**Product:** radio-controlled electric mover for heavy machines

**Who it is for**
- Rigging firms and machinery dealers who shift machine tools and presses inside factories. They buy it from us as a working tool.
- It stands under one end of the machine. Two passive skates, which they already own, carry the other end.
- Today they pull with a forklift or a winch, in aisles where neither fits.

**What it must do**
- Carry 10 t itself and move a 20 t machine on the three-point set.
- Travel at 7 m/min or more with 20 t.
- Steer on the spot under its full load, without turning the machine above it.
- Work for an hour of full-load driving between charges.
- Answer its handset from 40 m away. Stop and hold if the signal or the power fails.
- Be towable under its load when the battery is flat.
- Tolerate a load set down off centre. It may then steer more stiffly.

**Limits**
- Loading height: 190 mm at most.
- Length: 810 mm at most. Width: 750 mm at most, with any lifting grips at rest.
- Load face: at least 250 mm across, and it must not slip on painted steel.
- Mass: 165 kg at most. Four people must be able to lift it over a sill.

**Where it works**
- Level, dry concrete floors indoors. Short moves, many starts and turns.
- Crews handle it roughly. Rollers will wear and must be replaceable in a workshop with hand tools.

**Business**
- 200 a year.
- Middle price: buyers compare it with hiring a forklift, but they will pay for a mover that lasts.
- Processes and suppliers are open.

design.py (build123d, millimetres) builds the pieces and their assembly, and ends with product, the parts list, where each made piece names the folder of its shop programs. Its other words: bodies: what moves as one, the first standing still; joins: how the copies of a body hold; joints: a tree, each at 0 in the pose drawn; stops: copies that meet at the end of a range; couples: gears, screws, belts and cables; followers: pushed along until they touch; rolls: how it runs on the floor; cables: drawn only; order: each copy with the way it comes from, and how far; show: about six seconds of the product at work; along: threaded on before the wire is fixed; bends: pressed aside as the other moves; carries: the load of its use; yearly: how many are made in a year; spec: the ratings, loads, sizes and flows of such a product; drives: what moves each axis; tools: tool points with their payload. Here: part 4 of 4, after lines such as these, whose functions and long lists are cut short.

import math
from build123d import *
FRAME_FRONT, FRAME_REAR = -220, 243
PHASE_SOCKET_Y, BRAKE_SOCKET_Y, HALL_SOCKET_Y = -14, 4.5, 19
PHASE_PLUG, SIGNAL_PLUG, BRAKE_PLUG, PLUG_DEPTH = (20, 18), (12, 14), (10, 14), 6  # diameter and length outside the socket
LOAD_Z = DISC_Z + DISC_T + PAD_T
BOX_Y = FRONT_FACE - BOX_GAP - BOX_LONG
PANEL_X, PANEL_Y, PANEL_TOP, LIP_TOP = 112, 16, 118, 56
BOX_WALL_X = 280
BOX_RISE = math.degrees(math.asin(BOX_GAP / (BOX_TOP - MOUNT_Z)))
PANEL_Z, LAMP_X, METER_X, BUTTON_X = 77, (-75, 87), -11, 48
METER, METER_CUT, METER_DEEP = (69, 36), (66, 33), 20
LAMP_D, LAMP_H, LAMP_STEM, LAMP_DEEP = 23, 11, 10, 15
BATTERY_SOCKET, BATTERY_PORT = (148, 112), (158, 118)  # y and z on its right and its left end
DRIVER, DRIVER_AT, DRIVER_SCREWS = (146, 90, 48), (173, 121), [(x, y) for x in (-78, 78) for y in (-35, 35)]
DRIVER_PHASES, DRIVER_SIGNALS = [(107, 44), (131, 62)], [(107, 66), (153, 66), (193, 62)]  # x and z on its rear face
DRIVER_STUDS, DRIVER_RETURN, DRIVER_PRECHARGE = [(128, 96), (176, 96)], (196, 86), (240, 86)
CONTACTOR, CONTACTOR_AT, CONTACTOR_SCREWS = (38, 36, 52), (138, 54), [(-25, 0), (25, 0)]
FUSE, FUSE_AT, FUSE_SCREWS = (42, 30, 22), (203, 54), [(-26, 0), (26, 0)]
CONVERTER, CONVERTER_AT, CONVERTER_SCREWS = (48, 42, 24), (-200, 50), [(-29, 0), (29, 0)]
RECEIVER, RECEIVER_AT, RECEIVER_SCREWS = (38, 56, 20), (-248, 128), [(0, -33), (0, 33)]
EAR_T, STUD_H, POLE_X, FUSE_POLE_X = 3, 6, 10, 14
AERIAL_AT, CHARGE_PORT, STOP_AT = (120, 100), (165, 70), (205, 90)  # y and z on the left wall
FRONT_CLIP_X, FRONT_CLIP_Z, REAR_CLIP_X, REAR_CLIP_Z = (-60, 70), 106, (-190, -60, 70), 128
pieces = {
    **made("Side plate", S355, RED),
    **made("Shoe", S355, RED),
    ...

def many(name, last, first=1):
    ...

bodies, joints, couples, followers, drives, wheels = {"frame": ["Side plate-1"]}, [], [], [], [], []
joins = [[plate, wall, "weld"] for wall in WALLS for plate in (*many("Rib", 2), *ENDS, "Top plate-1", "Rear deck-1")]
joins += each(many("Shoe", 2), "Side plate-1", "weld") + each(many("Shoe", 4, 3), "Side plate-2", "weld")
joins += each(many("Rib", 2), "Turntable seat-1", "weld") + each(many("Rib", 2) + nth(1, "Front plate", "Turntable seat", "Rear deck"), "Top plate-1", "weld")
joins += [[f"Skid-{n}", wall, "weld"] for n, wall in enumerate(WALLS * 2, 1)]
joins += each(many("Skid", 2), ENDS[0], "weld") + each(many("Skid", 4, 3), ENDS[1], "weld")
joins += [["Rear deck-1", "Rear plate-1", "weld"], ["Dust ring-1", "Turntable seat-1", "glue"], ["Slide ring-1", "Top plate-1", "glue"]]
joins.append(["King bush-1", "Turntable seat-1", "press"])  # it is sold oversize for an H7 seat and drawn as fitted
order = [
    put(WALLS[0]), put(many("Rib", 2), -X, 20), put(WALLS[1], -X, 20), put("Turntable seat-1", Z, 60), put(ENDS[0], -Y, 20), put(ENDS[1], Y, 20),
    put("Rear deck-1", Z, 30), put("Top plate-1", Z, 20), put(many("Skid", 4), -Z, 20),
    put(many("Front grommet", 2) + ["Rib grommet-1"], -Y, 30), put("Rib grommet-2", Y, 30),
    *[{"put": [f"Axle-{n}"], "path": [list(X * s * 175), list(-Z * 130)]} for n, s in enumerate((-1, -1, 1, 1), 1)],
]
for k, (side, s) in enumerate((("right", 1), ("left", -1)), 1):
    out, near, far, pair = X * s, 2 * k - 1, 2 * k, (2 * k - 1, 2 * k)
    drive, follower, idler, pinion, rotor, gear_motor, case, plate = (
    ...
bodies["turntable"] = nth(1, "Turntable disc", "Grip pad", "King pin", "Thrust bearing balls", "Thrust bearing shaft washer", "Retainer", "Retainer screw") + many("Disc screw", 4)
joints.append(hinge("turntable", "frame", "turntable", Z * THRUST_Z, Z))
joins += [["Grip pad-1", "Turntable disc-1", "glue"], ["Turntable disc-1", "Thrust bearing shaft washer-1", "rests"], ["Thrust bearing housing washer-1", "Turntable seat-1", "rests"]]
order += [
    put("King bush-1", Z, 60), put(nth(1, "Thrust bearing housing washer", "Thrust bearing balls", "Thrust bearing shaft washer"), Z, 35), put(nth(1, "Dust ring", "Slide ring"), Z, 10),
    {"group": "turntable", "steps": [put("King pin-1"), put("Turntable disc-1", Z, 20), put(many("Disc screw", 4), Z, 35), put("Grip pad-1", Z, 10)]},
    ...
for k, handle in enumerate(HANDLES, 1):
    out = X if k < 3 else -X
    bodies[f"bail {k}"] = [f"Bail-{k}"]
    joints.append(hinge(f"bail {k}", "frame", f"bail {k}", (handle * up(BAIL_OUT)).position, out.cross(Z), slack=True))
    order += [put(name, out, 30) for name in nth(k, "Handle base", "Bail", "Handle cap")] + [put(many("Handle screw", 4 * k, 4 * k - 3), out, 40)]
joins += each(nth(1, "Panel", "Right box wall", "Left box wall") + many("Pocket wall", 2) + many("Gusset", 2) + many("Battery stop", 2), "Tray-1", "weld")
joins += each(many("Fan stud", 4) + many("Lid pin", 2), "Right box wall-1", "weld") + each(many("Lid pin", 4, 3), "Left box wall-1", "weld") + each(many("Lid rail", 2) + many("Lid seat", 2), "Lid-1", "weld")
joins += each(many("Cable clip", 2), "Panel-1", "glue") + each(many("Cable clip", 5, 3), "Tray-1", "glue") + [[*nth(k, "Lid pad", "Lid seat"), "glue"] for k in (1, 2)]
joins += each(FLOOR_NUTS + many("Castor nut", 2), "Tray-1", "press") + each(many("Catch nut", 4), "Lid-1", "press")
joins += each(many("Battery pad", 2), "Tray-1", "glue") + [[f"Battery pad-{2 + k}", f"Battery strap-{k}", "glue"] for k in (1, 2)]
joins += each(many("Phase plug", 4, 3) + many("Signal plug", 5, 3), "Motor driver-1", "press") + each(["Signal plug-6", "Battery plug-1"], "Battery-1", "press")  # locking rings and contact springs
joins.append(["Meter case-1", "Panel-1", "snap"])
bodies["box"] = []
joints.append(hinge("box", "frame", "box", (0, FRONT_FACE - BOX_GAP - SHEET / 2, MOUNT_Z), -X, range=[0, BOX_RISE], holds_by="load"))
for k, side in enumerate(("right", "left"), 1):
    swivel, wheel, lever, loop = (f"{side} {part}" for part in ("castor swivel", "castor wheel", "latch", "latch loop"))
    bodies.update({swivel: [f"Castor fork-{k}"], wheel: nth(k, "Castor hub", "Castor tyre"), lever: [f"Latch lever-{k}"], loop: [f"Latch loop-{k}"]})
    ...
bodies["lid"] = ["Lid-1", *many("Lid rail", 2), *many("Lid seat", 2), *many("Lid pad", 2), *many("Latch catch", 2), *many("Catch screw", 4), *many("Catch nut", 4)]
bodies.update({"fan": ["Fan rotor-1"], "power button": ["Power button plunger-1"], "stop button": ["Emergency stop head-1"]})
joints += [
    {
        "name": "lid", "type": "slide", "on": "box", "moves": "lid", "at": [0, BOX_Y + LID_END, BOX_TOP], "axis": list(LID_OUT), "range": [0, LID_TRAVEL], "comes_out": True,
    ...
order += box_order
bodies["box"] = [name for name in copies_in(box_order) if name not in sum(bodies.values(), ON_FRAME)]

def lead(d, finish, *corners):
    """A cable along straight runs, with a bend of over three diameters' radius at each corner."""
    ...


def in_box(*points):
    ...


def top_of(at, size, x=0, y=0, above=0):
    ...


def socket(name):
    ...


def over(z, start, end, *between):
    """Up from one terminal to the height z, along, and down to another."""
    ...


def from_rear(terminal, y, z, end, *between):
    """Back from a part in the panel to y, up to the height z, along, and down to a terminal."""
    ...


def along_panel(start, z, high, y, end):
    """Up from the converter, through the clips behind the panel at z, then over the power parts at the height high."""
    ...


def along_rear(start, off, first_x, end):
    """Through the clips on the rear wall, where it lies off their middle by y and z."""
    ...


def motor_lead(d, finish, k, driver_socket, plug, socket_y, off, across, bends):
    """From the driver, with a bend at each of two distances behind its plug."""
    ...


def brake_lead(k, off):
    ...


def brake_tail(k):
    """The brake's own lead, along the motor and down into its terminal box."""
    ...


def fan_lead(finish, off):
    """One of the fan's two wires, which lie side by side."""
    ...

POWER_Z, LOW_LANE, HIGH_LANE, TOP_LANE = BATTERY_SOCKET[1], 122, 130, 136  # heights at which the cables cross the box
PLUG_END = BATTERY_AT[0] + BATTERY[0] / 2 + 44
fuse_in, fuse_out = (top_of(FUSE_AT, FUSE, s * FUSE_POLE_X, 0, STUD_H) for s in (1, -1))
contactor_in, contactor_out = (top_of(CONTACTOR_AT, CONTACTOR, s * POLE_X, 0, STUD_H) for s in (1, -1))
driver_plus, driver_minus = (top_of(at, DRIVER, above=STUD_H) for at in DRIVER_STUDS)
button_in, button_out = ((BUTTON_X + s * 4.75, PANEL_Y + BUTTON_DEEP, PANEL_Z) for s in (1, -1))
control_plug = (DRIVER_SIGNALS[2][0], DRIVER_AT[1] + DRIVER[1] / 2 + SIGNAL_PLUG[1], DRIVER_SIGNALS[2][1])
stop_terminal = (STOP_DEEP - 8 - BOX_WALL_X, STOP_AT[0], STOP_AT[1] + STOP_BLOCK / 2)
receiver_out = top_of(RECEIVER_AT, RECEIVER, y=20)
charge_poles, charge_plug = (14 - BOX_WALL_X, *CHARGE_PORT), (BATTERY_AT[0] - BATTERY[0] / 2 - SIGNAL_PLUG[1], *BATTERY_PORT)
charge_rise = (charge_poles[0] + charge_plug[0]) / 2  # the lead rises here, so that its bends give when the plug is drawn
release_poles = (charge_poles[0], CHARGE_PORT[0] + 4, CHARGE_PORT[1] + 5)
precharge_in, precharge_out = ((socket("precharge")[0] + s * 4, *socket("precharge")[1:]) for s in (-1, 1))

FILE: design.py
# Supply rails
#   48 V, 60 A: battery, plug (the isolator), 80 A fuse, contactor, driver, which limits it to 60 A; 10 mm2 both ways
#   48 V, 5 A: control fuse, power button, converter, and by 2 cores the meter; back to the driver's minus
#   precharge, 1.2 A at most: control fuse, the board's relay and 47 ohm, the driver's precharge terminal. The board reads the driver's
#     voltage there: it closes the contactor only above 90 per cent, and does not start if the contacts have stayed shut
#   24 V, 4 A: converter, control board; 5 V, 0.3 A: the board's regulator, for its controller and the receiver
# Loads and inputs
#   each motor, 26 A rated and 71 A peak: one channel of the driver, 3 x 6 mm2; its Hall sensors: that channel, 5 cores
#   each brake, 0.83 A, by a plug on its motor's terminal box, and the contactor's coil, 0.17 A: the board's outputs, 2 cores
#   emergency stop, 4 cores: one contact breaks the 24 V feed of coil, precharge relay and brakes, the other the driver's torque-off input
#   receiver, 7 cores and a coaxial lead to the aerial: the board's serial input, and a relay in series with each contact of the emergency stop;
#     both open on the handset's stop button or a lost signal, whatever the board's controller does. The operator carries the handset
#   each lamp, 0.13 A: an output of the board; the fan, 0.07 A: its 24 V; two wires each
#   driver: a pulse for each side's speed and direction, torque-off and fault, 5 cores
#   charge socket: 54.6 V 6 A on two poles to the battery's fused charge port; 24 V from outside on the other two, through the board,
#     lifts both brakes and nothing else, so that a dead skate can be towed under its load
# The left motor's cables are tied on both sides of their front grommet; their bends in the box take up its rocking. The right motor's lie
# further from the box's mounts: they are tied ahead of the front grommet and behind the rear rib, and their bends between the ribs give as it rises.
cables = [
    lead(7, "red rubber", *in_box((PLUG_END, BATTERY_SOCKET[0] + 7, POWER_Z), (fuse_in[0], BATTERY_SOCKET[0] + 7, POWER_Z), (*fuse_in[:2], POWER_Z), fuse_in)),
    lead(6, "red rubber", *over(POWER_Z, fuse_out, contactor_in)),
    lead(6, "red rubber", *over(POWER_Z, contactor_out, driver_plus)),
    lead(7, "black rubber", *in_box((PLUG_END, BATTERY_SOCKET[0] - 7, POWER_Z), (driver_minus[0], BATTERY_SOCKET[0] - 7, POWER_Z), (*driver_minus[:2], POWER_Z), driver_minus)),
    *[motor_lead(10, "orange rubber", k, DRIVER_PHASES[k], PHASE_PLUG, PHASE_SOCKET_Y, (0, -4.2), 0, (19, 45)) for k in (0, 1)],
    *[motor_lead(5, "grey rubber", k, DRIVER_SIGNALS[k], SIGNAL_PLUG, HALL_SOCKET_Y, (-4, 5), -14, (14, 34)) for k in (0, 1)],
    *[brake_lead(k, (4, 5)) for k in (0, 1)],
    *[brake_tail(k) for k in (0, 1)],
    lead(2.5, "red rubber", *over(90, top_of(FUSE_AT, FUSE, 6, 10), precharge_in, (FUSE_AT[0] + 6, 110), (precharge_in[0], 130))),
    lead(2.5, "red rubber", *over(90, top_of(DRIVER_PRECHARGE, DRIVER), precharge_out)),
    lead(3, "red rubber", *from_rear(button_in, 66, 100, top_of(FUSE_AT, FUSE, y=-10), (button_in[0], FUSE_AT[1] - 10))),
    lead(3, "red rubber", *from_rear(button_out, 69, 104, top_of(CONVERTER_AT, CONVERTER, 14, 19))),
    lead(3, "black rubber", *along_panel(top_of(CONVERTER_AT, CONVERTER, 14, 0), FRONT_CLIP_Z - 2.5, LOW_LANE, CONVERTER_AT[1], top_of(DRIVER_RETURN, DRIVER))),
    lead(3, "black rubber", *from_rear((METER_X, PANEL_Y + METER_DEEP, PANEL_Z), 58, 97, top_of(CONVERTER_AT, CONVERTER, 4, 8))),
    lead(5, "black rubber", *along_panel(top_of(CONVERTER_AT, CONVERTER, -14, 6), FRONT_CLIP_Z + 1.5, HIGH_LANE, CONVERTER_AT[1] + 6, socket("supply"))),
    *[
        lead(3, "black rubber", *from_rear((x, PANEL_Y + LAMP_DEEP, PANEL_Z), 64, z, socket(name), (socket(name)[0], 64)))
        for x, z, name in zip(LAMP_X, (TOP_LANE, HIGH_LANE), ("left lamp", "right lamp"))
    ],
    fan_lead("red rubber", -1), fan_lead("black rubber", 1),
    lead(3, "blue rubber", *over(96, top_of(CONTACTOR_AT, CONTACTOR, 12, 13), socket("contactor"), (CONTACTOR_AT[0] + 12, 125))),
    lead(4, "grey rubber", *in_box(control_plug, (*socket("driver")[:2], control_plug[2]), socket("driver"))),
    lead(5, "yellow rubber", *along_rear(stop_terminal, (0, -3), -218, socket("stop"))),
    lead(5, "grey rubber", *along_rear(receiver_out, (2.6, 1.6), -236, socket("receiver"))),
    lead(3, "red rubber", *in_box(release_poles), *along_rear((-228, *release_poles[1:]), (-2.6, 2.6), -222, socket("release"))),
    lead(3, "black rubber", *in_box((14 - BOX_WALL_X, *AERIAL_AT), (RECEIVER_AT[0], *AERIAL_AT), top_of((RECEIVER_AT[0], AERIAL_AT[0]), RECEIVER, above=STUD_H))),
    lead(5.5, "black rubber", *in_box(charge_poles, (charge_rise, *CHARGE_PORT), (charge_rise, *BATTERY_PORT), charge_plug)),
]

product = {
    "name": "Powered machinery skate, 20 t class",
    "yearly": 200,
    "pieces": pieces,
    "bodies": bodies,
    "joins": joins,
    "joints": joints,
    "stops": [
        {"joint": "box", "at": BOX_RISE, "between": ["Tray-1", "Top plate-1"]},
        {"joint": "lid", "at": 0, "between": ["Lid-1", "Right box wall-1"]},
    ],
    "bends": [[name, "Tray-1"] for name in many("Mount rubber", 2)],
    "couples": couples,
    "followers": followers,
    "drives": drives,
    "tools": [{"on": "Grip pad-1", "at": [0, 0, LOAD_Z], "payload_kg": 10000}],
    "carries": [{"on": ["Turntable disc-1"], "newtons": 98100}],
    "rolls": {"along": [0, 1, 0], "wheels": wheels},
    "cables": cables,
    "order": order,
    "show": [
        {"light": True, "seconds": 0.5},
        {"move": {"roll": 300}, "seconds": 2},
        {"move": {"turntable": 180, "right castor swivel": 180, "left castor swivel": 180}, "seconds": 1.5},
        {"move": {"roll": 0}, "seconds": 2},
    ],
    "spec": {"grams": 151000, "size": [None, FRAME_REAR - BOX_Y + 14, LOAD_Z], "volts": 48, "watts": 2000},
}
